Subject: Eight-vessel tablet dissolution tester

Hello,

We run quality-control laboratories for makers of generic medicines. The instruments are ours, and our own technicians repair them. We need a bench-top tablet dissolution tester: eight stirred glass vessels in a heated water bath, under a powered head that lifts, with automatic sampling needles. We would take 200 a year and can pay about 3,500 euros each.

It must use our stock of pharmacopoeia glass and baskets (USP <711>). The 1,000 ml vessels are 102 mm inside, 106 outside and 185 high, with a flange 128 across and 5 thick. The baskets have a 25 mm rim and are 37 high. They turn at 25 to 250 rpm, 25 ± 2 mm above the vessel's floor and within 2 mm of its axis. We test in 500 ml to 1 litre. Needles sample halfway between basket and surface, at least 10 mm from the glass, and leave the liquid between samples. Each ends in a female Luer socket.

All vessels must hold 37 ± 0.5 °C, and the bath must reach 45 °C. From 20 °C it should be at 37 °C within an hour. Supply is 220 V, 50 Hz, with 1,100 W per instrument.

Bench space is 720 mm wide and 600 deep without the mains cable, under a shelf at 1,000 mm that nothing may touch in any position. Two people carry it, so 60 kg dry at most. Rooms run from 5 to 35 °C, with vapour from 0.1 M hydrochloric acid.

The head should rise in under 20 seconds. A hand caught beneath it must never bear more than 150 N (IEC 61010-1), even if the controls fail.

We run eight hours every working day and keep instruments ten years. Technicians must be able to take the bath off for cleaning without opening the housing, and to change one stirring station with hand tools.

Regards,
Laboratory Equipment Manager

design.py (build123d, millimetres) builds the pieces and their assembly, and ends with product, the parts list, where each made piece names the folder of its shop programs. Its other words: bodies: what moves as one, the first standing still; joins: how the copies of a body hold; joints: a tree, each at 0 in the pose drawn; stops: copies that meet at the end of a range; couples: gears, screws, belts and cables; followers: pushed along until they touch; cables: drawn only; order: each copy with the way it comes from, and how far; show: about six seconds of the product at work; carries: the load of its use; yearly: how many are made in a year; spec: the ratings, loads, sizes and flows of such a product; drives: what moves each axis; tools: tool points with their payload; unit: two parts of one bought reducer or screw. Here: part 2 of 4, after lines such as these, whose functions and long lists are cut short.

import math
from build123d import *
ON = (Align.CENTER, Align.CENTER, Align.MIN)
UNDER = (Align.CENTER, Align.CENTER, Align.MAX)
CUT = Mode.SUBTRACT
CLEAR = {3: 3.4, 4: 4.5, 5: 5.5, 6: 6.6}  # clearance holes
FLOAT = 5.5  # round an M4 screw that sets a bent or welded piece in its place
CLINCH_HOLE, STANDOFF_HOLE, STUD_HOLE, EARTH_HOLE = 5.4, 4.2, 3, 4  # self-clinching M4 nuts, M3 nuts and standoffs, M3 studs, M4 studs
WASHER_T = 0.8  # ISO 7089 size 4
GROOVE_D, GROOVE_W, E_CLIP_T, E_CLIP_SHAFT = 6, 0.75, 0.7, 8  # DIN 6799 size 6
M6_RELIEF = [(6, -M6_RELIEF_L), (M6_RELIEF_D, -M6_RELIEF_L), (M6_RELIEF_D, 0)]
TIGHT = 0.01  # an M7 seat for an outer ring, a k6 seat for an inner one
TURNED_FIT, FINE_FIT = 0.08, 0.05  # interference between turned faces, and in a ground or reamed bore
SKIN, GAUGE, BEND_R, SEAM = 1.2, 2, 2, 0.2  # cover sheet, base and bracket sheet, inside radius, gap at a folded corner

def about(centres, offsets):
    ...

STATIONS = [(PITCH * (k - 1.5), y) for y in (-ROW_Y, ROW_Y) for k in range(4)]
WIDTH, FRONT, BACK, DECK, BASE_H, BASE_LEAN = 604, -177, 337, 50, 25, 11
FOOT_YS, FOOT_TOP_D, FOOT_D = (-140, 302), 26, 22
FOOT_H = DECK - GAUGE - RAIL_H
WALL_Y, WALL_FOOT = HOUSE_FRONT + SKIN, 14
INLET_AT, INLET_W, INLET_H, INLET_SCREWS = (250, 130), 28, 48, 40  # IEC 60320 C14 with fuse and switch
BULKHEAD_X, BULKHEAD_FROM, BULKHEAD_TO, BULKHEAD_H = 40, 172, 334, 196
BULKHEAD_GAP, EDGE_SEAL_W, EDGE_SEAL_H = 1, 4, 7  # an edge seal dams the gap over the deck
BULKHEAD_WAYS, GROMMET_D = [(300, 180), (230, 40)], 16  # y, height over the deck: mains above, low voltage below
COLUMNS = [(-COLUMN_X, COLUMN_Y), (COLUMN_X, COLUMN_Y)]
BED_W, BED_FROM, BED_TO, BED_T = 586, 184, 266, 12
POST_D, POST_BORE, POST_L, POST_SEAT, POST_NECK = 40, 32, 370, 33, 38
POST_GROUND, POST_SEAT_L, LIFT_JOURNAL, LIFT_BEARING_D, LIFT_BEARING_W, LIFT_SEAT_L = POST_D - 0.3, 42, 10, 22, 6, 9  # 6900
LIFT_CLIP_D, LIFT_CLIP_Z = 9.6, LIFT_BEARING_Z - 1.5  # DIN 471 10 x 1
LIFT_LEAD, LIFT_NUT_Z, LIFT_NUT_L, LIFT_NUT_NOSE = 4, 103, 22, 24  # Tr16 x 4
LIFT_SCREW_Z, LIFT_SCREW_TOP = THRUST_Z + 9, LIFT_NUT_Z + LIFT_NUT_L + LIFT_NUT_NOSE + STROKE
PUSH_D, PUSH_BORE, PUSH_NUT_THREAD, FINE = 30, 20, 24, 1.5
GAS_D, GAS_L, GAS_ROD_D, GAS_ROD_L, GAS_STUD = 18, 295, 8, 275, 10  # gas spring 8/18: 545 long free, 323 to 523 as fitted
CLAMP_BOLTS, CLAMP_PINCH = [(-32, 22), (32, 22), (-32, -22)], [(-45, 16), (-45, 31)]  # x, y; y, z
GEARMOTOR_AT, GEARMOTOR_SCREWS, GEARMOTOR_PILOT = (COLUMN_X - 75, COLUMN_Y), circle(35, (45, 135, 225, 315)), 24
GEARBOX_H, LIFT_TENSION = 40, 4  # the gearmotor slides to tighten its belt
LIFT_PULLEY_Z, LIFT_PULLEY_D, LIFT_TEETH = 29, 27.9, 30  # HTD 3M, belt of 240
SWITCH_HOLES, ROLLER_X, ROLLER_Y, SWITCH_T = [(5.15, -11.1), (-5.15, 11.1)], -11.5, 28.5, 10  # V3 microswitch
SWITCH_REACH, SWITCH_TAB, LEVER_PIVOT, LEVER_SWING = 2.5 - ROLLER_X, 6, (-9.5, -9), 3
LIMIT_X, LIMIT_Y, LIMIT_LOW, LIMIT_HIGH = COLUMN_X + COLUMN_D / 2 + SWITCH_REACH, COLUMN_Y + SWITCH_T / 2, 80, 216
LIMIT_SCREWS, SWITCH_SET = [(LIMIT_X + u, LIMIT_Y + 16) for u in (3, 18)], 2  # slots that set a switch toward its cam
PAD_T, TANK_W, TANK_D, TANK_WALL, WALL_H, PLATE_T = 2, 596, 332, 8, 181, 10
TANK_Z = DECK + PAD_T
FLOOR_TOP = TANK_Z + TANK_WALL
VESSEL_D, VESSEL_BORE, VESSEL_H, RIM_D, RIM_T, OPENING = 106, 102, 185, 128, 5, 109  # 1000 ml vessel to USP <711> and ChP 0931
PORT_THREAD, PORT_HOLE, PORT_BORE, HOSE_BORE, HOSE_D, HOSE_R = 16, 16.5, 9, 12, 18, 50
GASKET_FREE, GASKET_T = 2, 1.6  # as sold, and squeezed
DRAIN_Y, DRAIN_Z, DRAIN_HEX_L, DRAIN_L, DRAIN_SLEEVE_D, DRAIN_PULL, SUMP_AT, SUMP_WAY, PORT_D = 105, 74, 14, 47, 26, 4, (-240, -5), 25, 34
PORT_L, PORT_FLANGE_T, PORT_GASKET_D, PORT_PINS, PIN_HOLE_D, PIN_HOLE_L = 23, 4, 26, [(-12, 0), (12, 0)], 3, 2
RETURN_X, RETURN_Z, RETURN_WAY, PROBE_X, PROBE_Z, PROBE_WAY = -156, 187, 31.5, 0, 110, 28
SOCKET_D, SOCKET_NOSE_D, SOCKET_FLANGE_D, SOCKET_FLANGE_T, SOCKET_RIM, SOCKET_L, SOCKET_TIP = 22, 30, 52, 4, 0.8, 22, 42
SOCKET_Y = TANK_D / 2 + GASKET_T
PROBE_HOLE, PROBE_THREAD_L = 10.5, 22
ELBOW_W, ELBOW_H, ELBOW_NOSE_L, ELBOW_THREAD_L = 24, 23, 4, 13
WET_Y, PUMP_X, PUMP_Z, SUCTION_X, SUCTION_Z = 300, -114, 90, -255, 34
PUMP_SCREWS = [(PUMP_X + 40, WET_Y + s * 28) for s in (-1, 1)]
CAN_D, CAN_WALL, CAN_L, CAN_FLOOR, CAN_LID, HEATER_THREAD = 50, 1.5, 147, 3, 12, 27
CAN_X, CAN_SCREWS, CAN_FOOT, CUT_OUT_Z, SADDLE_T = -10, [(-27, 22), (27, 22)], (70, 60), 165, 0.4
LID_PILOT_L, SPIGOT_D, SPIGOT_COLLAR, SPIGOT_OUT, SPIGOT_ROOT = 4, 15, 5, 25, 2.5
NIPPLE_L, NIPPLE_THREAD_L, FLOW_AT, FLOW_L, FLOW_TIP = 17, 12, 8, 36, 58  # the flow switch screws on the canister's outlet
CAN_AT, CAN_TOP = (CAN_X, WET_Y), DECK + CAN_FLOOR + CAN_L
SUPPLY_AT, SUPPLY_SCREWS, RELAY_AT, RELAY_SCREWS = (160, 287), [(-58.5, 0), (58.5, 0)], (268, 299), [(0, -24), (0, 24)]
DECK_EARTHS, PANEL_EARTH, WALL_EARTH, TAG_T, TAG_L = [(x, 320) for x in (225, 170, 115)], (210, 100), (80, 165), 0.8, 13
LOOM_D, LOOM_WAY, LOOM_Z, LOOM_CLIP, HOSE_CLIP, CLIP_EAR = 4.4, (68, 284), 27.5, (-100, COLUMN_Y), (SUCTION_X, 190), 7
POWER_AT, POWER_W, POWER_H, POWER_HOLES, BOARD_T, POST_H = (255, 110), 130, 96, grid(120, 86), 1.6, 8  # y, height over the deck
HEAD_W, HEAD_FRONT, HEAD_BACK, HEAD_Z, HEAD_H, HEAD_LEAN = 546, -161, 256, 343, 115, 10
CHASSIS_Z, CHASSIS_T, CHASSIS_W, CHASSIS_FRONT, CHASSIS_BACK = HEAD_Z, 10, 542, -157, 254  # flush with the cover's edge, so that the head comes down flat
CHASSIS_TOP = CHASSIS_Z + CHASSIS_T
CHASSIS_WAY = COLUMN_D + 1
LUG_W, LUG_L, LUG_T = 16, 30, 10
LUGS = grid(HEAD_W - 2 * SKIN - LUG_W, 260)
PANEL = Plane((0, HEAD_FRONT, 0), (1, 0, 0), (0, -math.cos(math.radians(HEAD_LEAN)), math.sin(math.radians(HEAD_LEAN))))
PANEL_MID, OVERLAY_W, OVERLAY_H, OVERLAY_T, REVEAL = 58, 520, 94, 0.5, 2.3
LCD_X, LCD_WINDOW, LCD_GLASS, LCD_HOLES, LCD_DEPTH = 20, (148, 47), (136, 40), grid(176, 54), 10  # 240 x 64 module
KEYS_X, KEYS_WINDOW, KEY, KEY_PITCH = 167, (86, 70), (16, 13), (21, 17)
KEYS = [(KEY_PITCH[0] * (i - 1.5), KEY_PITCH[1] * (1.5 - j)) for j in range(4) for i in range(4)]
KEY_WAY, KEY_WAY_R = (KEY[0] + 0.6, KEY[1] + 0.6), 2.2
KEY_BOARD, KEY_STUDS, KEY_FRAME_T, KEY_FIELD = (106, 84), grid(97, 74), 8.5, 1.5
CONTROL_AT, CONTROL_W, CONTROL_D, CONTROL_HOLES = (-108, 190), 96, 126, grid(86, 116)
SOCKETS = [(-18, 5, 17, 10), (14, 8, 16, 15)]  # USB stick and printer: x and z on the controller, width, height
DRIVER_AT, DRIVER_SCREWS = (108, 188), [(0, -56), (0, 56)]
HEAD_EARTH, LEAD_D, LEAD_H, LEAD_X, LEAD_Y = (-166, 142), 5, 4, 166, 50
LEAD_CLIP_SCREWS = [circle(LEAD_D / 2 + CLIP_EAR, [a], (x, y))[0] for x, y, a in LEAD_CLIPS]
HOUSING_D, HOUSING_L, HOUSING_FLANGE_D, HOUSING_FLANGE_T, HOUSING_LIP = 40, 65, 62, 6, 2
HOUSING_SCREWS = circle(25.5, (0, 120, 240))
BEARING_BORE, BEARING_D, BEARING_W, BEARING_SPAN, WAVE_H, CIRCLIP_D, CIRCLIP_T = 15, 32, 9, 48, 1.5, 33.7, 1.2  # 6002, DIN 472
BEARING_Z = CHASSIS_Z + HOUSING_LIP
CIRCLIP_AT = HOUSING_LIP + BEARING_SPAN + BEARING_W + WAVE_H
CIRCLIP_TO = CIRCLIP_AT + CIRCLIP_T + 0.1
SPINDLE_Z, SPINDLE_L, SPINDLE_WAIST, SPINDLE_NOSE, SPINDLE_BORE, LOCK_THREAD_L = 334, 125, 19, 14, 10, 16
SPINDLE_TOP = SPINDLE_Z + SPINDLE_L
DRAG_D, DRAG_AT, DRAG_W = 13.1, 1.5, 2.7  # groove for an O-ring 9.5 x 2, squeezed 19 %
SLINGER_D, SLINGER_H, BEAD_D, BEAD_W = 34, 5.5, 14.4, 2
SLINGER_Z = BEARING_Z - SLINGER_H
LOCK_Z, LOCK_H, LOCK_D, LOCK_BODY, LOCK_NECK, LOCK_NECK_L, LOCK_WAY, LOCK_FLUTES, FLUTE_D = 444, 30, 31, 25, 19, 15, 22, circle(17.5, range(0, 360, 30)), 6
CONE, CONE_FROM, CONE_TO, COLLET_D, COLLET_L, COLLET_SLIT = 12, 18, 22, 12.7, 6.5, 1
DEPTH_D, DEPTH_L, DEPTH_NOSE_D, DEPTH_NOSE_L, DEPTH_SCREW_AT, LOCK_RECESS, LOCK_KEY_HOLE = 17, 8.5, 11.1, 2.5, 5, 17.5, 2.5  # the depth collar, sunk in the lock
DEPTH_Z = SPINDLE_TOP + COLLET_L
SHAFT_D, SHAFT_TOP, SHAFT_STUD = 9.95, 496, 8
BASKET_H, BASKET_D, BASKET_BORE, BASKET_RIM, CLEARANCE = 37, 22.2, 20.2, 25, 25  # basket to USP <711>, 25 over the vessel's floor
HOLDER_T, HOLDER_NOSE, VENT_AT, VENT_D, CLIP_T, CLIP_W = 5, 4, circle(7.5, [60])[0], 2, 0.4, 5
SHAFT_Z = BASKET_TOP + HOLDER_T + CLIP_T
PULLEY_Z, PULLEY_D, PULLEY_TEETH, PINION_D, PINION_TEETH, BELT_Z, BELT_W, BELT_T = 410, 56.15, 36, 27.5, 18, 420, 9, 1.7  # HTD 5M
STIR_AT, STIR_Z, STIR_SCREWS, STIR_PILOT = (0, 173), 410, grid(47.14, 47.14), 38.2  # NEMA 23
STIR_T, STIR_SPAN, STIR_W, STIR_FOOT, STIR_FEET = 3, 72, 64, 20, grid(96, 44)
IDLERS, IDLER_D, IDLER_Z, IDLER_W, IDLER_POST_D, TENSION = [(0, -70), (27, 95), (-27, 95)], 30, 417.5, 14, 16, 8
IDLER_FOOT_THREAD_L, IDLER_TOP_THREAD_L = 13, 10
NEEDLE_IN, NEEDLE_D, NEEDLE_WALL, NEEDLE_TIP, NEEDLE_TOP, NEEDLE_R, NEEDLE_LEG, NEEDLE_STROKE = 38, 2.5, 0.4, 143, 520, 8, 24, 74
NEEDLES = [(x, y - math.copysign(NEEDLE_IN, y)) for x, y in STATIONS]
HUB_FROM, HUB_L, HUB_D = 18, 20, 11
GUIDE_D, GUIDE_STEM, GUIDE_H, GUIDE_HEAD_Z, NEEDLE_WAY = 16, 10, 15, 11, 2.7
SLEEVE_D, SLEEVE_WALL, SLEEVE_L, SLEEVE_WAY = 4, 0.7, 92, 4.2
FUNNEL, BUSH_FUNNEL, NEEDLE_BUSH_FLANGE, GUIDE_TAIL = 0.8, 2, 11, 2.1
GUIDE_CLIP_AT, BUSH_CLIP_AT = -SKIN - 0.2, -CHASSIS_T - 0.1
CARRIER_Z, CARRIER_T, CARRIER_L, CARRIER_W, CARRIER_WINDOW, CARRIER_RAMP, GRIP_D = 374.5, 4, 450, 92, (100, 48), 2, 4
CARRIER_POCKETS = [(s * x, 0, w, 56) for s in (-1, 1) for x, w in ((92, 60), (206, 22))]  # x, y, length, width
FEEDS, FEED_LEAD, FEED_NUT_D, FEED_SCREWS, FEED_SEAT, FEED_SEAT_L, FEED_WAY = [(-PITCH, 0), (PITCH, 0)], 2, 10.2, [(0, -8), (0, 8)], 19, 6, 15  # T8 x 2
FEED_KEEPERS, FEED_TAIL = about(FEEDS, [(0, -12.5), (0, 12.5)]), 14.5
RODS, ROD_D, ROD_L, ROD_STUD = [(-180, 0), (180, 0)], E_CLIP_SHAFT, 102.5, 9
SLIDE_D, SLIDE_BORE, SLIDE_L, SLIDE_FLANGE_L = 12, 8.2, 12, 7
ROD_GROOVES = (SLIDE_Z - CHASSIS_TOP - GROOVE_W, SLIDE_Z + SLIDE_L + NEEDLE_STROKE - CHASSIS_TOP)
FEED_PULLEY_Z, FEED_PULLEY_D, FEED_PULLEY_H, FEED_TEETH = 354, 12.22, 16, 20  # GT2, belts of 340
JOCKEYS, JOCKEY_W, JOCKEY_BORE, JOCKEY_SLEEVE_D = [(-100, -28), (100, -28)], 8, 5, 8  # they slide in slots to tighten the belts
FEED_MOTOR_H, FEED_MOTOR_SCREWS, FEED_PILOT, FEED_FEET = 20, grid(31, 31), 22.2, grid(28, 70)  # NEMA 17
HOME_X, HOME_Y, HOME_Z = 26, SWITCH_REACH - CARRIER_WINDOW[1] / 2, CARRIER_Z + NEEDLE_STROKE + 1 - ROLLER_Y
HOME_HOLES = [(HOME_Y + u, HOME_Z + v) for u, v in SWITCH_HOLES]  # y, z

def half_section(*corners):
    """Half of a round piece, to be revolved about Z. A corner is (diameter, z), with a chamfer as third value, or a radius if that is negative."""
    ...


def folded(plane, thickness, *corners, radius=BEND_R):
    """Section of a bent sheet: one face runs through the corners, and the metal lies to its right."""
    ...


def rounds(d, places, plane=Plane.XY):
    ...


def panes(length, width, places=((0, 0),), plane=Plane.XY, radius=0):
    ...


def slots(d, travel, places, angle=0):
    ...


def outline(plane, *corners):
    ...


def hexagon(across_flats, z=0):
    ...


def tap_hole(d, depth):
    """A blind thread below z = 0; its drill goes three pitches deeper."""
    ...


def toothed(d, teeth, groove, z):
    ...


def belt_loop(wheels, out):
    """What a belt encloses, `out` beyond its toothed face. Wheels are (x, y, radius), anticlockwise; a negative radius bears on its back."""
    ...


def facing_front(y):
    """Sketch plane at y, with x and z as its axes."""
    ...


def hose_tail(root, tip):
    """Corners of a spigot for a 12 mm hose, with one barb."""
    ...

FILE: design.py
# ---------------------------------------------------------------- head
def chassis_threads():
    return [(3, about([CONTROL_AT], CONTROL_HOLES) + FEED_KEEPERS), (6, about(COLUMNS, CLAMP_BOLTS) + RODS),
            (4, about(STATIONS, HOUSING_SCREWS) + about([STIR_AT], STIR_FEET) + about([DRIVER_AT], DRIVER_SCREWS) + FEED_FEET + LEAD_CLIP_SCREWS + [HEAD_EARTH])]


def make_chassis():
    """The head's floor, and the crossbar between the columns."""
    with BuildPart() as chassis:
        with BuildSketch():
            with Locations((0, (CHASSIS_FRONT + CHASSIS_BACK) / 2)):
                RectangleRounded(CHASSIS_W, CHASSIS_BACK - CHASSIS_FRONT, 3)
            for d, places in [(HOUSING_D, STATIONS), (CHASSIS_WAY, COLUMNS), (E_CLIP_SHAFT, NEEDLES), (FEED_WAY, FEEDS), (FLOAT, LUGS), (CLEAR[6], IDLERS[1:]), *chassis_threads()]:
                with Locations(*places):
                    Circle(d / 2, mode=CUT)
            with Locations(IDLERS[0]):
                SlotCenterToCenter(TENSION, CLEAR[6], 90, mode=CUT)
            with Locations(*JOCKEYS):
                SlotCenterToCenter(TENSION, CLEAR[5], 90, mode=CUT)
        extrude(amount=CHASSIS_T)
        extrude(rounds(FEED_SEAT - TIGHT, FEEDS, Plane.XY.offset(CHASSIS_T)), -FEED_SEAT_L, mode=CUT)
        extrude(rounds(FEED_WAY, [(0, 0)], Plane.XY.offset(CHASSIS_T)), -FEED_SEAT_L, mode=CUT)  # room for the needle motor's shaft
    return chassis.part


def make_head_cover():
    """Origin in its lower edge."""
    # The corners are welded shut and dressed; they are drawn as they leave the brake
    half, bend, lean, top = HEAD_W / 2, BEND_R + SKIN, math.radians(HEAD_LEAN), Plane.XY.offset(HEAD_H)
    brow, setback = HEAD_FRONT + HEAD_H * math.tan(lean), bend * math.tan(math.pi / 4 - lean / 2)
    slope, between = HEAD_H / math.cos(lean) - setback, HEAD_W - 2 * (SKIN + SEAM)
    with BuildPart() as cover:
        extrude(folded(Plane.YZ, SKIN, (HEAD_FRONT, 0), (brow, HEAD_H), (HEAD_BACK, HEAD_H), (HEAD_BACK, 0)), half - bend, both=True)
        extrude(folded(facing_front(brow + setback), SKIN, (-half, 0), (-half, HEAD_H), (half, HEAD_H), (half, 0)), HEAD_BACK - bend - brow - setback, dir=(0, 1, 0))
        for x in (-half, half - SKIN):
            extrude(outline(Plane.YZ.offset(x), (HEAD_FRONT, 0), (HEAD_BACK, 0), (HEAD_BACK, HEAD_H - bend), (brow - bend * math.tan(lean), HEAD_H - bend)), SKIN, dir=(1, 0, 0))
        extrude(panes(between, slope, [(0, slope / 2)], PANEL), -SKIN)
        extrude(panes(between, HEAD_H - bend, [(0, (HEAD_H - bend) / 2)], facing_front(HEAD_BACK)), SKIN)
        extrude(rounds(LOCK_WAY, STATIONS, top), -SKIN, mode=CUT)
        extrude(rounds(E_CLIP_SHAFT, NEEDLES, top), -SKIN, mode=CUT)
        for x, (w, h), d, holes in ((LCD_X, LCD_WINDOW, STANDOFF_HOLE, LCD_HOLES), (KEYS_X, KEYS_WINDOW, STUD_HOLE, KEY_STUDS)):
            extrude(panes(w + 0.6, h + 0.6, [(x, PANEL_MID)], PANEL, 2), -SKIN, mode=CUT)
            extrude(rounds(d, about([(x, PANEL_MID)], holes), PANEL), -SKIN, mode=CUT)
        for x, z, w, h in SOCKETS:
            extrude(panes(w, h, [(CONTROL_AT[0] + x, CHASSIS_TOP + POST_H + z - HEAD_Z)], facing_front(HEAD_BACK), 1), SKIN, mode=CUT)
    return cover.part


def make_cover_lug():
    with BuildPart() as lug:
        Box(LUG_W, LUG_L, LUG_T, align=ON)
        Hole(2)
    return lug.part


def make_overlay():
    with BuildPart() as overlay:
        with BuildSketch():
            RectangleRounded(OVERLAY_W, OVERLAY_H, 1)
            for x, size in ((LCD_X, LCD_WINDOW), (KEYS_X, KEYS_WINDOW)):
                with Locations((x, 0)):
                    RectangleRounded(size[0] + 2 * REVEAL, size[1] + 2 * REVEAL, 3, mode=CUT)
        extrude(amount=OVERLAY_T)
    return overlay.part


def make_key_frame():
    """Guides the keys and spaces their board from the panel."""
    with BuildPart() as frame:
        extrude(panes(*KEY_BOARD, radius=3), KEY_FRAME_T)
        extrude(panes(*KEYS_WINDOW, radius=2), KEY_FRAME_T + KEY_FIELD)
        extrude(panes(*KEY_WAY, KEYS, radius=KEY_WAY_R), KEY_FRAME_T + KEY_FIELD, mode=CUT)
        with Locations(*KEY_STUDS):
            Hole(CLEAR[3] / 2)
    return frame.part


def bare_board(length, width, holes, peg=0, pegs=()):
    with BuildPart() as board:
        Box(length, width, BOARD_T, align=ON)
        with Locations(*holes):
            Hole(1.6)
        if pegs:
            extrude(rounds(peg, pegs), BOARD_T, mode=CUT)
    return board.part


def make_key_board():
    return bare_board(*KEY_BOARD, KEY_STUDS, 2, about(KEYS, [(0, -4.5), (0, 4.5)]))


def make_controller():
    return bare_board(CONTROL_W, CONTROL_D, CONTROL_HOLES, 3.25, [(SOCKETS[1][0] + s * 5.08, CONTROL_D / 2 - 6.88) for s in (-1, 1)])


def make_power_board():
    return bare_board(POWER_W, POWER_H, POWER_HOLES)


# ---------------------------------------------------------------- spindles
def make_bearing_housing():
    """One straight bore takes both bearings."""
    pilot, flange_top = HOUSING_D - 0.05, CHASSIS_T + HOUSING_FLANGE_T
    with BuildPart() as housing:
        revolve(half_section((28, 0), (pilot, 0, 1), (pilot, CHASSIS_T), (HOUSING_FLANGE_D, CHASSIS_T), (HOUSING_FLANGE_D, flange_top, 0.5), (HOUSING_D, flange_top), (HOUSING_D, HOUSING_L, 0.5),
                             (BEARING_D, HOUSING_L, 0.8), (BEARING_D, CIRCLIP_TO), (CIRCLIP_D, CIRCLIP_TO), (CIRCLIP_D, CIRCLIP_AT), (BEARING_D, CIRCLIP_AT), (BEARING_D, HOUSING_LIP), (28, HOUSING_LIP)), Axis.Z)
        with Locations(*HOUSING_SCREWS):
            Hole(CLEAR[4] / 2)
    return housing.part


SPINDLE_SEAT, BEAD_GROOVE_D, BEAD_GROOVE_AT = BEARING_BORE + TIGHT, BEAD_D - 0.1, SLINGER_Z - SPINDLE_Z - 0.1
WAIST_FROM, WAIST_TO = BEARING_Z + BEARING_W - SPINDLE_Z, BEARING_Z + BEARING_SPAN - SPINDLE_Z


def make_spindle():
    """Hollow; M14 x 1 on top for the lock, a groove below for the slinger's bead.
    An O-ring in its mouth wipes the shaft as it is pulled up, and drags 6 N or more against the shaft's 2.6 N while the lock is open."""
    step, nose = PULLEY_Z - SPINDLE_Z, SPINDLE_NOSE - 0.03
    groove = [(SPINDLE_SEAT, BEAD_GROOVE_AT), (BEAD_GROOVE_D, BEAD_GROOVE_AT), (BEAD_GROOVE_D, BEAD_GROOVE_AT + BEAD_W), (SPINDLE_SEAT, BEAD_GROOVE_AT + BEAD_W)]
    with BuildPart() as spindle:
        revolve(half_section((SPINDLE_BORE, 0, 0.5), (SPINDLE_SEAT, 0, 0.5), *groove, (SPINDLE_SEAT, WAIST_FROM), (SPINDLE_WAIST, WAIST_FROM), (SPINDLE_WAIST, WAIST_TO), (SPINDLE_SEAT, WAIST_TO),
                             (SPINDLE_SEAT, step, 0.2), (nose, step), (nose, SPINDLE_L, 0.6), (SPINDLE_BORE, SPINDLE_L),
                             (SPINDLE_BORE, DRAG_AT + DRAG_W), (DRAG_D, DRAG_AT + DRAG_W), (DRAG_D, DRAG_AT), (SPINDLE_BORE, DRAG_AT)), Axis.Z)
    return spindle.part


def make_slinger():
    """Tight on the spindle; its bead snaps into the groove."""
    bore = SPINDLE_SEAT - TURNED_FIT
    with BuildPart() as slinger:
        revolve(half_section((BEAD_D, 0), (SLINGER_D, 0), (SLINGER_D, 1.5), (SPINDLE_WAIST, 3.5), (SPINDLE_WAIST, SLINGER_H), (bore, SLINGER_H, 0.4), (bore, BEAD_W - 0.2), (BEAD_D, 0.8)), Axis.Z)
    return slinger.part


def cone_at(z):
    """Diameter of the lock's cone, z over the knob's lower end."""
    return SPINDLE_NOSE - 1 - 2 * (z - CONE_FROM) * math.tan(math.radians(CONE))


def make_lock_knob():
    """Screws down on the spindle; its cone squeezes the collet, which drives the shaft and holds it both ways at any height, with about 50 N at 0.5 N m.
    A key reaches the depth collar's screw through the hole at the back."""
    with BuildPart() as knob:
        revolve(half_section((SPINDLE_NOSE, 0), (LOCK_NECK, 0, 0.5), (LOCK_NECK, LOCK_NECK_L), (LOCK_BODY - 1, LOCK_NECK_L), (LOCK_BODY + 1, LOCK_H - 7), (LOCK_D, LOCK_H - 6), (LOCK_D, LOCK_H - 2), (LOCK_NECK, LOCK_H),
                             (LOCK_RECESS, LOCK_H), (LOCK_RECESS, CONE_TO), (cone_at(CONE_TO), CONE_TO), (cone_at(CONE_FROM), CONE_FROM), (cone_at(CONE_FROM), LOCK_THREAD_L), (SPINDLE_NOSE, LOCK_THREAD_L)), Axis.Z)
        with Locations(*LOCK_FLUTES):
            Hole(FLUTE_D / 2)
        extrude(rounds(LOCK_KEY_HOLE, [(0, DEPTH_Z + DEPTH_SCREW_AT - LOCK_Z)], Plane.XZ), -LOCK_D, mode=CUT)
    return knob.part


def make_collet():
    seat = SPINDLE_TOP - LOCK_Z
    knee = CONE_FROM - seat + (cone_at(CONE_FROM) - COLLET_D) / 2 / math.tan(math.radians(CONE))
    with BuildPart() as collet:
        revolve(half_section((SPINDLE_BORE, 0), (COLLET_D, 0), (COLLET_D, knee), (cone_at(seat + COLLET_L), COLLET_L), (SPINDLE_BORE, COLLET_L)), Axis.Z)
        extrude(panes(COLLET_D, COLLET_SLIT, [(COLLET_D / 2, 0)]), COLLET_L, mode=CUT)
    return collet.part


def make_depth_collar():
    """Set on the shaft once the basket is gauged. It lifts with the shaft and comes back onto the collet at any angle, flush with the lock's top."""
    with BuildPart() as collar:
        revolve(half_section((SPINDLE_BORE, 0), (DEPTH_NOSE_D, 0), (DEPTH_NOSE_D, DEPTH_NOSE_L), (DEPTH_D, DEPTH_NOSE_L, 0.5), (DEPTH_D, DEPTH_L), (SPINDLE_BORE, DEPTH_L)), Axis.Z)
        extrude(rounds(3, [(0, DEPTH_SCREW_AT)], Plane.XZ), -DEPTH_D, mode=CUT)
    return collar.part


def make_shaft():
    length = SHAFT_TOP - SHAFT_Z
    with BuildPart() as shaft:
        revolve(half_section((0, -SHAFT_STUD), (6, -SHAFT_STUD, 0.7), *M6_RELIEF, (SHAFT_D, 0), (SHAFT_D, length, -4), (0, length)), Axis.Z)
    return shaft.part


def make_basket_holder():
    """Retention disc to USP <711>, with its 2 mm vent."""
    nose = BASKET_BORE - 0.2
    with BuildPart() as holder:
        revolve(half_section((6, -HOLDER_NOSE), (nose, -HOLDER_NOSE, 1), (nose, 0), (BASKET_RIM, 0), (BASKET_RIM, HOLDER_T, -2), (6, HOLDER_T)), Axis.Z)
        with Locations(VENT_AT):
            Hole(VENT_D / 2)
    return holder.part


def make_basket_clip():
    """Three prongs of half-hard strip; their ramps press on the rim's lower edge and draw the basket up to its seat."""
    r = BASKET_RIM / 2 + 0.05
    with BuildPart() as clip:
        for angle in (0, 120, 240):
            plane = Plane.XZ.rotated((0, 0, angle))
            extrude(folded(plane, CLIP_T, (r + 0.5, -HOLDER_T - 6.2), (r - 1, -HOLDER_T - 3.4), (r, -HOLDER_T - 1), (r, 0), (0, 0), radius=4 * CLIP_T), CLIP_W / 2, both=True)
        Cylinder(6, CLIP_T, align=ON)
        Hole(3.1)
    return clip.part


def make_stir_bracket():
    """Origin on the chassis; the motor hangs under its top."""
    x, h = STIR_SPAN / 2, STIR_Z + STIR_T - CHASSIS_TOP
    with BuildPart() as bracket:
        extrude(folded(Plane.XZ, STIR_T, (-x - STIR_FOOT, STIR_T), (-x, STIR_T), (-x, h), (x, h), (x, STIR_T), (x + STIR_FOOT, STIR_T), radius=STIR_T), STIR_W / 2, both=True)
        Hole(STIR_PILOT / 2)
        with Locations(*STIR_SCREWS, *STIR_FEET):
            Hole(CLEAR[4] / 2)
    return bracket.part


def make_idler_post():
    seat = IDLER_Z - CHASSIS_TOP
    top = seat + IDLER_W - 0.5
    with BuildPart() as post:
        revolve(half_section((0, 0), (IDLER_POST_D, 0, 0.5), (IDLER_POST_D, seat, 2), (7.96, seat), (7.96, top, 0.4), (0, top)), Axis.Z)
        add(tap_hole(6, IDLER_FOOT_THREAD_L), rotation=(180, 0, 0), mode=CUT)
        with Locations((0, 0, top)):
            add(tap_hole(5, IDLER_TOP_THREAD_L), mode=CUT)
    return post.part


# ---------------------------------------------------------------- needle lift
def make_needle():
    with BuildPart() as needle:
        with BuildLine(Plane.XZ) as path:
            FilletPolyline((0, 0), (0, NEEDLE_TOP - NEEDLE_TIP), (NEEDLE_LEG, NEEDLE_TOP - NEEDLE_TIP), radius=NEEDLE_R)
        with BuildSketch():
            Circle(NEEDLE_D / 2)
            Circle(NEEDLE_D / 2 - NEEDLE_WALL, mode=CUT)
        sweep(path=path.line)
    return needle.part


def make_needle_sleeve():
    """Bonded on the needle at its sampling height. It stands on the carrier's grommet, so the height is kept when the needle is pulled up and pushed back."""
    with BuildPart() as sleeve:
        Cylinder(SLEEVE_D / 2, SLEEVE_L, align=ON)
        Hole(SLEEVE_D / 2 - SLEEVE_WALL)
    return sleeve.part


def clip_groove(d, z):
    return [(d, z), (GROOVE_D, z), (GROOVE_D, z + GROOVE_W), (d, z + GROOVE_W)]


def clipped_tail(bore, clip_at):
    """Corners of a needle guide's shank: tight in its hole, and kept there by an E-clip."""
    d = E_CLIP_SHAFT + TURNED_FIT
    return [(bore, clip_at - GUIDE_TAIL), (d, clip_at - GUIDE_TAIL, 0.3), *clip_groove(d, clip_at - GROOVE_W), (d, 0)]


def make_needle_guide():
    with BuildPart() as guide:
        revolve(half_section(*clipped_tail(SLEEVE_WAY, GUIDE_CLIP_AT), (GUIDE_STEM + 2, 0), (GUIDE_STEM + 2, 2), (GUIDE_STEM, 3), (GUIDE_STEM, GUIDE_HEAD_Z),
                             (GUIDE_D, GUIDE_HEAD_Z), (GUIDE_D, GUIDE_H, 0.8), (SLEEVE_WAY, GUIDE_H, FUNNEL)), Axis.Z)
    return guide.part


def make_needle_bush():
    with BuildPart() as bush:
        revolve(half_section(*clipped_tail(NEEDLE_WAY, BUSH_CLIP_AT), (NEEDLE_BUSH_FLANGE, 0), (NEEDLE_BUSH_FLANGE, 2), (NEEDLE_WAY, 2, BUSH_FUNNEL)), Axis.Z)
    return bush.part


def make_carrier():
    """The window's chamfer leads the home switch's roller in."""
    with BuildPart() as carrier:
        with BuildSketch():
            RectangleRounded(CARRIER_L, CARRIER_W, 4)
            RectangleRounded(*CARRIER_WINDOW, 3, mode=CUT)
            for x, y, length, width in CARRIER_POCKETS:
                with Locations((x, y)):
                    RectangleRounded(length, width, 6, mode=CUT)
            for d, places in ((GRIP_D, NEEDLES), (SLIDE_D, RODS), (FEED_NUT_D + 0.3, FEEDS), (CLEAR[3], about(FEEDS, FEED_SCREWS))):
                with Locations(*places):
                    Circle(d / 2, mode=CUT)
        extrude(amount=CARRIER_T)
        chamfer(carrier.faces().sort_by(Axis.Z)[-1].inner_wires().sort_by(SortBy.LENGTH)[-1].edges(), CARRIER_RAMP)
    return carrier.part


def make_carrier_bush():
    d = SLIDE_D + FINE_FIT
    with BuildPart() as bush:
        revolve(half_section((SLIDE_BORE, 0), (15, 0), (15, SLIDE_FLANGE_L), (d, SLIDE_FLANGE_L), (d, SLIDE_L, 0.5), (SLIDE_BORE, SLIDE_L, 0.3)), Axis.Z)
    return bush.part


def make_guide_rod():
    """Two DIN 6799 clips end the carrier's travel."""
    grooves = [corner for z in ROD_GROOVES for corner in clip_groove(ROD_D, z)]
    with BuildPart() as rod:
        revolve(half_section((0, -ROD_STUD), (6, -ROD_STUD, 0.7), *M6_RELIEF, (ROD_D, 0), *grooves, (ROD_D, ROD_L, 0.4), (0, ROD_L)), Axis.Z)
    return rod.part


def make_feed_bracket():
    """Origin on the chassis. The needle motor stands on it, and its tab carries the home switch."""
    y, h, bend = 25, FEED_MOTOR_H, BEND_R + GAUGE
    with BuildPart() as bracket:
        extrude(folded(Plane.YZ, GAUGE, (-y - 18, GAUGE), (-y, GAUGE), (-y, h), (y, h), (y, GAUGE), (y + 18, GAUGE)), HOME_X - bend - 1, both=True)
        extrude(folded(Plane.XZ, GAUGE, (0, h), (HOME_X - GAUGE, h), (HOME_X - GAUGE, HOME_Z + 17 - CHASSIS_TOP)), y - bend - 1, both=True)
        Hole(FEED_PILOT / 2)
        with Locations(*FEED_MOTOR_SCREWS):
            Hole(CLEAR[3] / 2)
        extrude(slots(CLEAR[4], SWITCH_SET, FEED_FEET, 90), GAUGE, mode=CUT)
        extrude(rounds(STANDOFF_HOLE, about(HOME_HOLES, [(0, -CHASSIS_TOP)]), Plane.YZ.offset(HOME_X)), -GAUGE, mode=CUT)
    return bracket.part


# ---------------------------------------------------------------- standard parts
def shank(d, length):
    return [(0, -length), (d, -length, min(0.12 * d, 0.6)), (d, 0)]


def make_cap_screw(d, length):
    """ISO 4762"""
    head, key = {3: (5.5, 2.5), 4: (7, 3), 5: (8.5, 4), 6: (10, 5)}[d]
    with BuildPart() as screw:
        revolve(half_section(*shank(d, length), (head, 0), (head, d, d / 12), (0, d)), Axis.Z)
        extrude(hexagon(key, d), -0.55 * d, mode=CUT)
    return screw.part


def make_pan_screw(d, length):
    """ISO 7045"""
    head, high = {3: (5.6, 2.4), 4: (8, 3.1), 5: (9.5, 3.7)}[d]
    with BuildPart() as screw:
        revolve(half_section(*shank(d, length), (head, 0), (head, high, -high / 2), (0, high)), Axis.Z)
        with Locations((0, 0, high)):
            Box(0.55 * head, d / 5, high / 2, align=UNDER, mode=CUT)
            Box(d / 5, 0.55 * head, high / 2, align=UNDER, mode=CUT)
    return screw.part


def make_set_screw(d, length):
    """ISO 4026"""
    with BuildPart() as screw:
        revolve(half_section(*shank(d, length), (0, 0)), Axis.Z)
        extrude(hexagon(d / 2), -0.39 * length, mode=CUT)
    return screw.part


def make_threaded_rod(d, length):
    with BuildPart() as rod:
        revolve(half_section(*shank(d, length), (0, 0)), Axis.Z)
    return rod.part


def make_clinch_stud(d, length):
    with BuildPart() as stud:
        revolve(half_section((0, 0), (d, 0), (d, length, 0.12 * d), (0, length)), Axis.Z)
    return stud.part


def make_nut(d, across_flats, high):
    with BuildPart() as nut:
        extrude(hexagon(across_flats), high)
        edge = 0.06 * across_flats
        revolve(half_section((d, 0), (across_flats, 0), (1.16 * across_flats, edge), (1.16 * across_flats, high - edge), (across_flats, high), (d, high)), Axis.Z, mode=Mode.INTERSECT)
    return nut.part


def make_lock_nut(d, across_flats, thread_l, high):
    """ISO 10511"""
    with BuildPart() as nut:
        add(make_nut(d, across_flats, thread_l))
        revolve(half_section((d, thread_l), (0.94 * across_flats, thread_l), (0.94 * across_flats, high, -0.07 * across_flats), (d, high)), Axis.Z)
    return nut.part


def make_clinch_nut(d, hole, body, high):
    with BuildPart() as nut:
        revolve(half_section((d, -0.9), (hole, -0.9), (hole, 0), (body, 0), (body, high), (d, high)), Axis.Z)
    return nut.part


def make_ring(bore, d, high):
    """Washers, standoffs, spacers and sleeves."""
    # Wave and serrated washers, the thrust bearing and the idlers are plain rings of their fitted size, without waves, teeth or balls
    with BuildPart() as ring:
        Cylinder(d / 2, high, align=ON)
        Hole(bore / 2)
    return ring.part


def make_gasket(bore, d):
    """At its free thickness, about the middle of the gap that squeezes it."""
    with BuildPart() as gasket:
        with Locations((0, 0, GASKET_T / 2)):
            Cylinder(d / 2, GASKET_FREE)
        Hole(bore / 2)
    return gasket.part

def make_o_ring(bore, cord):
    with BuildPart() as ring:
        Torus((bore + cord) / 2, cord / 2)
    return ring.part


def make_worm_clip(bore):
    """DIN 3017, drawn tight: a band of 9 x 0.6. Its screw lies on +X with the head toward +Y."""
    worm = Plane((bore / 2 + 3.7, 5, 4.5), (0, 0, 1), (0, 1, 0))
    with BuildPart() as clip:
        Cylinder(bore / 2 + 0.6, 9, align=ON)
        Hole(bore / 2)
        with Locations(worm):
            Cylinder(3.6, 10, align=UNDER)
            Cylinder(3, 10, align=UNDER, mode=CUT)
            Cylinder(1.8, 10, align=UNDER)
        with BuildSketch(worm):
            RegularPolygon(3.5, 6, major_radius=False)
        extrude(amount=3)
        with Locations(worm.offset(3)):
            Box(1.2, 9, 1.8, align=UNDER, mode=CUT)
    return clip.part


def make_edge_seal():
    """Along +Y, at its free size: it grips the sheet's edge and is squeezed on the deck."""
    with BuildPart() as seal:
        with BuildSketch(Plane.XZ):
            with Locations((0, (EDGE_SEAL_H - 0.2) / 2)):
                RectangleRounded(EDGE_SEAL_W, EDGE_SEAL_H + 0.2, 0.8)
            with Locations((0, BULKHEAD_GAP + EDGE_SEAL_H / 2)):
                Rectangle(SKIN - 0.1, EDGE_SEAL_H, mode=CUT)
        extrude(amount=BED_TO - BULKHEAD_TO + 1)
    return seal.part


def make_bearing(bore, d, width):
    """Inner ring, and outer ring with balls and seals."""
    race, mid, track = bore + 0.32 * (d - bore), width / 2, width / 4
    with BuildPart() as inner:
        revolve(half_section((bore, 0), (race, 0), (race, mid - track), (race - 1.2, mid), (race, mid + track), (race, width), (bore, width)), Axis.Z)
    with BuildPart() as outer:
        revolve(half_section((race + 0.06, 0), (d, 0, 0.3), (d, width, 0.3), (race + 0.06, width), (race + 0.06, mid + track), (race - 1.14, mid), (race + 0.06, mid - track)), Axis.Z)
    return inner.part, outer.part


def make_open_clip(bore, d, thickness, gap):
    """DIN 471 and DIN 472 circlips, and DIN 6799 E-clips."""
    with BuildPart() as clip:
        Cylinder(d / 2, thickness, align=ON)
        Hole(bore / 2)
        extrude(panes(d, gap, [(d / 2, 0)]), thickness, mode=CUT)
    return clip.part


def make_grommet(bore, hole, grip, lip=1.5, barb=1.5):
    """The lower lip, `barb` wide, is pushed through the hole."""
    with BuildPart() as grommet:
        revolve(half_section((bore, -lip), (hole + 2 * barb, -lip), (hole + 2 * barb, 0), (hole, 0), (hole, grip), (hole + 2 * lip, grip), (hole + 2 * lip, grip + lip), (bore, grip + lip)), Axis.Z)
    return grommet.part


def make_loom_bush():
    """Squeezed into the left post's foot; the coil pulls it onto its seat."""
    with BuildPart() as bush:
        revolve(half_section((LOOM_D, 0, 1.5), (LIFT_BEARING_D + 0.4, 0), (LIFT_BEARING_D + 0.4, LIFT_SEAT_L, 1), (LOOM_D, LIFT_SEAT_L)), Axis.Z)
    return bush.part


def make_cable_clip(d, high):
    """A loop round Y, `high` over its foot; the ear lies toward +X."""
    ear = d / 2 + CLIP_EAR
    with BuildPart() as clip:
        with BuildSketch(Plane.XZ):
            Polygon((d / 2, 0), (ear + 4.5, 0), (ear + 4.5, 1.5), (d / 2 + 1.2, 1.5), (d / 2 + 1.2, high), (d / 2, high), align=None)
            with Locations((0, high)):
                Circle(d / 2 + 1.3)
                Circle(d / 2, mode=CUT)
        extrude(amount=5, both=True)
        with Locations((ear, 0)):
            Hole(CLEAR[4] / 2)
    return clip.part


def make_spacer():
    with BuildPart() as spacer:
        extrude(hexagon(5.5), POST_H)
        Cylinder(1.5, 6, align=UNDER)
        extrude(rounds(3, [(0, 0)], Plane.XY.offset(POST_H)), -6, mode=CUT)
    return spacer.part


# ---------------------------------------------------------------- bought units
def make_foot():
    with BuildPart() as foot:
        revolve(half_section((0, 0), (FOOT_D, 0, -2), (FOOT_TOP_D, FOOT_H - 6), (FOOT_TOP_D, FOOT_H), (8, FOOT_H), (8, FOOT_H + 14, 0.6), (0, FOOT_H + 14)), Axis.Z)
    return foot.part


def make_vessel():
    """Origin on top of the rim."""
    centre = VESSEL_D / 2 - VESSEL_H
    with BuildPart() as vessel:
        with BuildSketch(Plane.XZ):
            with BuildLine():
                Polyline((VESSEL_BORE / 2, centre), (VESSEL_BORE / 2, 0), (RIM_D / 2, 0), (RIM_D / 2, -RIM_T), (VESSEL_D / 2, -RIM_T), (VESSEL_D / 2, centre))
                CenterArc((0, centre), VESSEL_D / 2, 0, -90)
                CenterArc((0, centre), VESSEL_BORE / 2, 0, -90)
                Line((0, -VESSEL_H), (0, centre - VESSEL_BORE / 2))
            make_face()
            fillet(vertices().sort_by_distance((VESSEL_BORE / 2, 0, 0))[0], 3)
            fillet(vertices().group_by(Axis.X)[-1], 1)
        revolve(axis=Axis.Z)
    return vessel.part


def make_basket():
    """Origin at its mouth; the 40 mesh cloth is drawn closed."""
    with BuildPart() as basket:
        revolve(half_section((0, -BASKET_H), (BASKET_RIM, -BASKET_H), (BASKET_RIM, 1.5 - BASKET_H), (BASKET_D, 1.5 - BASKET_H), (BASKET_D, -2), (BASKET_RIM, -2, 0.3), (BASKET_RIM, 0),
                             (BASKET_BORE, 0), (BASKET_BORE, -5), (BASKET_D - 1, -5), (BASKET_D - 1, 0.5 - BASKET_H), (0, 0.5 - BASKET_H)), Axis.Z)
    return basket.part


def make_hub():
    """Female 6 % Luer to ISO 80369-7."""
    socket = NEEDLE_LEG - HUB_FROM
    with BuildPart() as hub:
        revolve(half_section((NEEDLE_D + 0.05, 0), (4, 0), (HUB_D - 1, 12), (HUB_D - 1, 16), (HUB_D - 3, 16), (HUB_D - 3, 17.5), (HUB_D, 17.5), (HUB_D, HUB_L, 0.5),
                             (4.3, HUB_L), (3.7, HUB_L - 10), (1.7, HUB_L - 11), (1.7, socket), (NEEDLE_D + 0.05, socket)), Axis.Z)
    return hub.part


def make_pulley(d, teeth, groove, bore, width, hub_d, hub_l, rim, screw, screw_z):
    """Hub below z = 0, teeth between two flanges above; one radial set screw along +X."""
    with BuildPart() as pulley:
        extrude(toothed(d, teeth, groove, 0), width + 2)
        with Locations((0, 0, 0), (0, 0, width + 1)):
            Cylinder(rim / 2, 1, align=ON)
        if hub_l:
            Cylinder(hub_d / 2, hub_l, align=UNDER)
        Hole(bore / 2)
        extrude(rounds(screw, [(0, screw_z)], Plane.YZ), rim, mode=CUT)
    return pulley.part


def make_jockey():
    """The wheel of a toothed idler; origin under its sleeve."""
    with BuildPart() as wheel:
        extrude(toothed(FEED_PULLEY_D, FEED_TEETH, 1.2, 0.2), JOCKEY_W - 0.4)
        with Locations((0, 0, 0.2), (0, 0, JOCKEY_W - 0.7)):
            Cylinder(9, 0.5, align=ON)
        Hole(JOCKEY_SLEEVE_D / 2 + 0.05)
    return wheel.part


def make_belt(wheels, width, thickness):
    """Its back; the teeth are left out."""
    with BuildPart() as belt:
        extrude(belt_loop(wheels, thickness), width)
        extrude(belt_loop(wheels, 0), width, mode=CUT)
    return belt.part


def make_stepper(side, length, pilot, shaft, screws, thread):
    """Origin in the mounting face, shaft toward +Z, socket on -X."""
    with BuildPart() as motor:
        extrude(panes(side, side, radius=4), -length)
        Cylinder(pilot / 2 - 0.1, 1.6, align=ON)
        with Locations((-side / 2 - 3, 0, 8 - length)):
            Box(6, 14, 8)
        Hole(shaft / 2 + 0.03, 20)
        extrude(rounds(thread, screws), -8, mode=CUT)
    return motor.part


def make_motor_shaft(d, length, flat):
    with BuildPart() as shaft:
        revolve(half_section((0, -20), (d, -20), (d, length, 0.4), (0, length)), Axis.Z)
        extrude(panes(d, d, [(d - 0.5, 0)], Plane.XY.offset(length)), -flat, mode=CUT)
    return shaft.part


def make_gearmotor():
    """Origin in the mounting face, shaft toward +Z."""
    with BuildPart() as motor:
        extrude(panes(60, 60, radius=4), -GEARBOX_H)
        revolve(half_section((0, -125), (58, -125, 4), (58, -GEARBOX_H), (GEARMOTOR_PILOT - 0.1, -GEARBOX_H), (GEARMOTOR_PILOT - 0.1, 3), (0, 3)), Axis.Z)
        Hole(5.03, 20)
        with Locations(*GEARMOTOR_SCREWS):
            Hole(CLEAR[4] / 2)
    return motor.part


def make_lift_screw():
    """Origin at its shoulder; the journal has a flat for the pulley and a groove for the circlip, the top an M6 hole for the stop washer."""
    # The Tr16 x 4 thread is left out, here and in its nut
    d, tail, clip, top = LIFT_JOURNAL + TIGHT, LIFT_PULLEY_Z - LIFT_SCREW_Z, LIFT_CLIP_Z - LIFT_SCREW_Z, LIFT_SCREW_TOP - LIFT_SCREW_Z
    with BuildPart() as screw:
        revolve(half_section((0, tail), (LIFT_JOURNAL, tail, 0.5), (LIFT_JOURNAL, clip), (LIFT_CLIP_D, clip), (LIFT_CLIP_D, clip + 1.1), (d, clip + 1.1), (d, 0), (16, 0), (16, top, 1), (0, top)), Axis.Z)
        extrude(panes(10, 10, [(9.5, 0)], Plane.XY.offset(tail)), 11, mode=CUT)
        extrude(rounds(6, [(0, 0)], Plane.XY.offset(top)), -14, mode=CUT)
    return screw.part


def make_lift_nut():
    with BuildPart() as nut:
        revolve(half_section((16.1, 0), (POST_BORE - 0.6, 0, 1), (POST_BORE - 0.6, LIFT_NUT_L), (PUSH_NUT_THREAD, LIFT_NUT_L), (PUSH_NUT_THREAD, LIFT_NUT_L + LIFT_NUT_NOSE, 1), (16.1, LIFT_NUT_L + LIFT_NUT_NOSE)), Axis.Z)
    return nut.part


def make_gas_spring():
    """Tube and rod, each with its origin at the shoulder of its M6 stud."""
    with BuildPart() as tube:
        revolve(half_section(*shank(6, GAS_STUD), (GAS_D, 0, -2), (GAS_D, GAS_L, -1), (GAS_ROD_D + 0.1, GAS_L), (GAS_ROD_D + 0.1, GAS_L - GAS_ROD_L - 5), (0, GAS_L - GAS_ROD_L - 5)), Axis.Z)
    with BuildPart() as rod:
        revolve(half_section(*shank(6, GAS_STUD), (GAS_ROD_D, 0), (GAS_ROD_D, GAS_ROD_L), (0, GAS_ROD_L)), Axis.Z)
    return tube.part, rod.part


def make_feed_screw():
    """Origin at its shoulder; 6 mm journal and M6 end below."""
    # The T8 x 2 thread is left out, here and in its nut
    with BuildPart() as screw:
        revolve(half_section((0, -FEED_TAIL), (6, -FEED_TAIL, 0.6), (6, 0), (8, 0), (8, ROD_L, 0.8), (0, ROD_L)), Axis.Z)
    return screw.part


def make_feed_nut():
    with BuildPart() as nut:
        revolve(half_section((8.1, -3.5), (22, -3.5), (22, 0), (FEED_NUT_D, 0), (FEED_NUT_D, 6.5), (8.1, 6.5)), Axis.Z)
        with Locations(*FEED_SCREWS):
            Hole(1.5)
    return nut.part


def make_limit_switch():
    """Lies on z = 0."""
    with BuildPart() as switch:
        extrude(panes(16, 28, radius=2), SWITCH_T)
        extrude(panes(7, 0.8, [(11, -SWITCH_TAB), (11, SWITCH_TAB)], Plane.XY.offset(3)), 4)
        extrude(panes(4, 5, [LEVER_PIVOT]), SWITCH_T)
        extrude(panes(6, 6, [(LEVER_PIVOT[0] - 1.5, LEVER_PIVOT[1])], Plane.XY.offset(2.95)), 4.1, mode=CUT)
        with Locations(*SWITCH_HOLES):
            Hole(1.6)
    return switch.part


def make_switch_lever():
    """Origin in its pivot; it is drawn pressed."""
    x, y = ROLLER_X - LEVER_PIVOT[0], ROLLER_Y - LEVER_PIVOT[1]
    with BuildPart() as lever:
        with BuildSketch(Plane.XY.offset(3)):
            Polygon((0.4, 0), (x + 0.4, y), (x - 0.4, y), (-0.4, 0), align=None)
            Circle(1.45)
            with Locations((x, y)):
                Circle(2.5)
        extrude(amount=4)
    return lever.part


def barbed(length):
    with BuildPart() as tail:
        revolve(half_section((0, 0), *hose_tail(0, length), (0, length)), Axis.Z)
    return tail.part


def make_pump():
    """Origin on the impeller's axis: inlet toward -X, outlet toward -Y."""
    with BuildPart() as pump:
        extrude(rounds(56, [(0, 0)], Plane.YZ), 15, both=True)
        extrude(rounds(44, [(0, 0)], Plane.YZ), 65)
        with Locations((40, 0, DECK - PUMP_Z)):
            Box(44, 65, 3, align=ON)
            Box(44, 24, 24, align=ON)
        add(barbed(38), rotation=(0, -90, 0))
        add(barbed(CAN_D / 2 + SPIGOT_OUT), rotation=(90, 0, 0))
        extrude(rounds(PORT_BORE, [(0, 0)], Plane.YZ.offset(5)), -45, mode=CUT)
        extrude(rounds(PORT_BORE, [(0, 0)], Plane.XZ), 60, mode=CUT)
        with Locations(*about(PUMP_SCREWS, [(-PUMP_X, -WET_Y)])):
            Hole(CLEAR[4] / 2)
    return pump.part


def make_elbow():
    """A square block with a round nose. Origin in its top face, hose tail toward +Y."""
    z = SUCTION_Z - TANK_Z + GASKET_T
    with BuildPart() as elbow:
        with Locations((0, 0, -ELBOW_NOSE_L)):
            Box(ELBOW_W, ELBOW_W, ELBOW_H - ELBOW_NOSE_L, align=UNDER)
        chamfer(elbow.edges().group_by(Axis.Z)[0].filter_by(Axis.Y), 1.5)
        Cylinder(ELBOW_W / 2 - 0.1, ELBOW_NOSE_L, align=UNDER)
        with Locations((0, 0, z)):
            add(barbed(36), rotation=(-90, 0, 0))
        Hole(PORT_THREAD / 2, ELBOW_THREAD_L)
        Hole(6, ELBOW_H - 2)
        extrude(rounds(PORT_BORE, [(0, z)], Plane.XZ), -36, mode=CUT)
    return elbow.part


def make_hose(*corners):
    with BuildPart() as hose:
        with BuildLine() as path:
            FilletPolyline(*corners, radius=HOSE_R)
        with BuildSketch(Plane(corners[0], z_dir=Vector(corners[1]) - Vector(corners[0]))):
            Circle(HOSE_D / 2)
            Circle(HOSE_BORE / 2, mode=CUT)
        sweep(path=path.line)
    return hose.part


def make_heater():
    """Origin under its hexagon; two loops, one across the other."""
    with BuildPart() as heater:
        for plane, length, leg in ((Plane.XZ, 135, (-7.5, 0)), (Plane.YZ, 126, (0, -7.5))):
            with BuildLine(plane) as path:
                FilletPolyline((-7.5, 0), (-7.5, -length), (7.5, -length), (7.5, 0), radius=7)
            sweep(rounds(6.5, [leg]), path.line)
        Cylinder(HEATER_THREAD / 2, 14, align=UNDER)
        extrude(hexagon(36), 9)
        Cylinder(16, 22, align=ON)
    return heater.part


def make_cut_out():
    """Origin on the canister's axis: a potted body with its reset button, on a saddle that the band holds below it."""
    r = CAN_D / 2
    with BuildPart() as cut_out:
        with Locations((0, 0, -6)):
            Cylinder(r + SADDLE_T, 36, arc_size=50, rotation=(0, 0, -25), align=(Align.MIN, Align.MIN, Align.CENTER))
        extrude(panes(18, 20, plane=Plane.YZ, radius=4), r + 12)
        extrude(rounds(4, [(r + 7, 0)], Plane.XZ), -12)
        Hole(r)
    return cut_out.part


def make_flow_switch():
    """Origin in its mouth; the reed contact is potted on its -Y side."""
    seat = NIPPLE_L + GASKET_T - FLOW_AT
    with BuildPart() as switch:
        revolve(half_section((PORT_THREAD, 0), (24, 0, 1), (24, FLOW_L, 1), *hose_tail(FLOW_L, FLOW_TIP), (PORT_BORE, FLOW_TIP), (PORT_BORE, seat), (PORT_THREAD, seat)), Axis.Z)
        with Locations((0, -13, FLOW_L - 14)):
            Box(2 * SWITCH_TAB + 4, 10, 20)
    return switch.part


def make_drain_coupling():
    """Body and release sleeve; origin under the hexagon. Its valve is shut until the drain hose's nipple is pushed in."""
    # Valve, balls and springs are left out
    lip = DRAIN_L - 2
    with BuildPart() as body:
        revolve(half_section((0, 0), (PORT_BORE, 0), (PORT_BORE, -22), (PORT_THREAD, -22, 1), (PORT_THREAD, 0), (20, 0), (20, lip), (22, lip), (22, DRAIN_L, 0.5),
                             (HOSE_BORE, DRAIN_L, 0.5), (HOSE_BORE, DRAIN_L - 18), (0, DRAIN_L - 18)), Axis.Z)
        add(make_nut(PORT_THREAD, 24, DRAIN_HEX_L))
    with BuildPart() as sleeve:
        revolve(half_section((20.1, DRAIN_HEX_L + DRAIN_PULL), (DRAIN_SLEEVE_D, DRAIN_HEX_L + DRAIN_PULL, 1), (DRAIN_SLEEVE_D, DRAIN_L, 1.5), (22.1, DRAIN_L), (22.1, lip), (20.1, lip)), Axis.Z)
    return body.part, sleeve.part


def make_probe():
    """Origin under its hexagon."""
    with BuildPart() as probe:
        revolve(half_section((0, -40), (4, -40, -1.5), (4, -PROBE_THREAD_L), (10, -PROBE_THREAD_L, 0.6), (10, 0), (7, 0), (7, 20), (0, 20)), Axis.Z)
        extrude(hexagon(15), 7)
    return probe.part


def make_supply():
    """Stands on its long edge; terminals on top at the +X end."""
    with BuildPart() as supply:
        Box(159, 30, 97, align=ON)
        with Locations((72, 0, 97)):
            Box(15, 30, 70, align=UNDER, mode=CUT)
            with Locations((-2, 0, -2)):
                Box(11, 14, 68, align=UNDER)
        extrude(rounds(3, SUPPLY_SCREWS), 5, mode=CUT)
    return supply.part


def make_relay():
    with BuildPart() as relay:
        Box(45, 58, 3, align=ON)
        Box(45, 38, 24, align=ON)
        with Locations(*RELAY_SCREWS):
            Hole(CLEAR[4] / 2)
    return relay.part


def make_inlet():
    """Origin in the panel's outer face: C14 pins below, fuse drawer and rocker above."""
    with BuildPart() as inlet:
        Box(INLET_W - 0.6, INLET_H - 0.6, 28, align=UNDER)
        extrude(panes(48, 56, radius=4), 3)
        extrude(panes(24, 16, [(0, -13)], Plane.XY.offset(3), 2), -16, mode=CUT)
        extrude(panes(2, 4, [(-7, -15), (0, -11), (7, -15)], Plane.XY.offset(-13)), 12)
        extrude(panes(22, 7, [(0, 2)], Plane.XY.offset(3)), 1)
        extrude(panes(18, 12, [(0, 16)], Plane.XY.offset(3), 1), 4)
        with GridLocations(INLET_SCREWS, 0, 2, 1):
            Hole(CLEAR[3] / 2)
    return inlet.part


def make_earth_tag():
    with BuildPart() as tag:
        with BuildSketch():
            Circle(4.5)
            with Locations((8, 0)):
                Rectangle(14, 5)
            Circle(2.15, mode=CUT)
        extrude(amount=TAG_T)
    return tag.part


def make_driver():
    """Plug-in terminals along -X."""
    with BuildPart() as driver:
        Box(75, 120, 3, align=ON)
        with Locations((5, 0, 0)):
            Box(65, 102, 34, align=ON)
        extrude(panes(10, 34, [(-32.5, -24), (-32.5, 24)], Plane.XY.offset(3)), 16)
        extrude(panes(3, 102, [(8 * k - 16, 0) for k in range(7)], Plane.XY.offset(34)), -8, mode=CUT)
        with Locations(*DRIVER_SCREWS):
            Hole(CLEAR[4] / 2)
    return driver.part


def make_display():
    """Bezel and board of the display module; origin in the panel's outer face."""
    with BuildPart() as display:
        extrude(panes(160, 52, plane=Plane.XY.offset(-SKIN)), SKIN - LCD_DEPTH)
        extrude(panes(180, 65, plane=Plane.XY.offset(-LCD_DEPTH)), -BOARD_T)
        extrude(panes(9, 30, [(-76, 0)], Plane.XY.offset(-LCD_DEPTH - BOARD_T)), -9)
        extrude(panes(*LCD_GLASS, plane=Plane.XY.offset(-SKIN)), -4, mode=CUT)
        with Locations(*LCD_HOLES):
            Hole(1.6)
    return display.part


def make_display_glass():
    with BuildPart() as glass:
        extrude(panes(*LCD_GLASS, plane=Plane.XY.offset(-SKIN - 0.4)), -3.6)
    return glass.part


def make_key():
    with BuildPart() as key:
        Box(12, 12, 4, align=ON)
        Cylinder(3.5, 5, align=ON)
        extrude(panes(*KEY, plane=Plane.XY.offset(5), radius=2), 6.5)
        fillet(key.edges().group_by(Axis.Z)[-1], 0.8)
    return key.part


# ---------------------------------------------------------------- assembly
FLIP, TO_RIGHT, TO_LEFT, TO_FRONT, TO_BACK = Rot(180, 0, 0), Rot(0, 90, 0), Rot(0, -90, 0), Rot(90, 0, 0), Rot(-90, 0, 0)  # where a piece's +Z points
ON_PANEL = Pos(0, 0, HEAD_Z) * Location(PANEL)
ON_LCD, ON_KEYS = ON_PANEL * Pos(LCD_X, PANEL_MID), ON_PANEL * Pos(KEYS_X, PANEL_MID, -SKIN - KEY_FRAME_T)
ON_BULKHEAD = Pos(BULKHEAD_X, 0, DECK) * Location(Plane.YZ)
ON_POWER, ON_CONTROL = ON_BULKHEAD * Pos(*POWER_AT, POST_H), Pos(*CONTROL_AT, CHASSIS_TOP + POST_H)
ON_LIMITS = [Pos(LIMIT_X, LIMIT_Y - SWITCH_T, LIMIT_LOW) * TO_BACK, Pos(LIMIT_X, LIMIT_Y, LIMIT_HIGH) * TO_FRONT]
ON_HOME = Pos(HOME_X, HOME_Y, HOME_Z) * Location(Plane.YZ)
ON_INLET = Location(Plane((INLET_AT[0], BACK + SKIN, DECK + INLET_AT[1]), (-1, 0, 0), (0, 1, 0)))
EARTHS = [*[(Location((*p, DECK), 180), GAUGE, tags) for p, tags in zip(DECK_EARTHS, (1, 2, 2))],  # a stud's place, its sheet, and how many tags it takes
          (Pos(PANEL_EARTH[0], BACK, DECK + PANEL_EARTH[1]) * TO_FRONT * Rot(0, 0, -90), SKIN, 1), (Pos(WALL_EARTH[0], WALL_Y + SKIN, DECK + WALL_EARTH[1]) * TO_BACK * Rot(0, 0, 90), SKIN, 1)]
ON_HEAD_EARTH = Location((*HEAD_EARTH, CHASSIS_TOP), 90)
TAGS = [p * Location((0, 0, TAG_T * (k + 1)), 180 * k) for p, _, tags in EARTHS for k in range(tags)] + [ON_HEAD_EARTH * Pos(0, 0, TAG_T)]
TANK_X, TANK_Y = TANK_W / 2 - TANK_WALL, TANK_D / 2 - TANK_WALL
DRAIN, RETURN = Pos(GASKET_T - TANK_X, DRAIN_Y, DRAIN_Z) * TO_LEFT * Rot(0, 0, 30), Pos(RETURN_X, TANK_Y - GASKET_T, RETURN_Z) * TO_BACK
SEALED_WALL, ON_SOCKET, ON_OUTLET = Pos(0, 0, TANK_WALL + 2 * GASKET_T), Pos(RETURN_X, SOCKET_Y, RETURN_Z) * TO_BACK, Pos(CAN_X - CAN_D / 2, WET_Y, RETURN_Z) * TO_LEFT
SUMP, PROBE = Pos(*SUMP_AT, FLOOR_TOP + GASKET_T) * FLIP, Pos(PROBE_X, TANK_D / 2, PROBE_Z) * TO_BACK
HOSE_END, HEATER_Z, FEED_MOTOR_Z = WET_Y - CAN_D / 2 - 6, CAN_TOP + CAN_LID + GASKET_T, CHASSIS_TOP + FEED_MOTOR_H
SUCTION = [(SUMP_AT[0], SUMP_AT[1] + 15, SUCTION_Z), (SUMP_AT[0], 70, SUCTION_Z), (SUCTION_X, 150, SUCTION_Z), (SUCTION_X, WET_Y - 10, SUCTION_Z), (SUCTION_X + 45, WET_Y, PUMP_Z), (PUMP_X - 17, WET_Y, PUMP_Z)]
LINK = [(PUMP_X, HOSE_END, PUMP_Z), (PUMP_X, 198, PUMP_Z), (CAN_X, 198, PUMP_Z), (CAN_X, HOSE_END, PUMP_Z)]
OUTLET = [(CAN_X - CAN_D / 2 - FLOW_AT - FLOW_L - 2, WET_Y, RETURN_Z), (RETURN_X, WET_Y, RETURN_Z), (RETURN_X, SOCKET_Y + SOCKET_L + 1, RETURN_Z)]
STIR_WHEELS = [(*STATIONS[k], PULLEY_D / 2) for k in (0, 1, 2, 3, 7, 6, 5, 4)]
STIR_WHEELS[6:6] = [(*IDLERS[1], -IDLER_D / 2 - BELT_T), (*STIR_AT, PINION_D / 2), (*IDLERS[2], -IDLER_D / 2 - BELT_T)]
STIR_WHEELS[2:2] = [(*IDLERS[0], -IDLER_D / 2 - BELT_T)]


def at(places, z, turn=Rot(0, 0, 0)):
    return [Pos(x, y, z) * turn for x, y in places]


if __name__ == "__main__":
    pan_3x6, pan_3x8, pan_3x10, pan_3x14, pan_4x8, pan_4x12, pan_4x20 = (make_pan_screw(*size) for size in ((3, 6), (3, 8), (3, 10), (3, 14), (4, 8), (4, 12), (4, 20)))
    cap_3x6, cap_4x8, cap_4x12, cap_4x16, cap_6x20, cap_6x30, cap_6x35, cap_6x50 = (make_cap_screw(*size) for size in ((3, 6), (4, 8), (4, 12), (4, 16), (6, 20), (6, 30), (6, 35), (6, 50)))
    clinch_nut, nut_3, nut_4, washer_4 = make_clinch_nut(4, CLINCH_HOLE, 7.9, 2), make_lock_nut(3, 5.5, 2.4, 4), make_lock_nut(4, 7, 3.2, 5), make_ring(4.3, 9, WASHER_T)
    gasket, grommet, e_clip = make_gasket(PORT_THREAD, PORT_GASKET_D), make_grommet(11, GROMMET_D, SKIN), make_open_clip(GROOVE_D, 12, E_CLIP_T, 5.3)
    gearmotor_bolts = about([GEARMOTOR_AT], GEARMOTOR_SCREWS)
    lift_inner, lift_outer = make_bearing(LIFT_JOURNAL, LIFT_BEARING_D, LIFT_BEARING_W)
    spindle_inner, spindle_outer = make_bearing(BEARING_BORE, BEARING_D, BEARING_W)
    feed_inner, feed_outer = make_bearing(6, FEED_SEAT, FEED_SEAT_L)
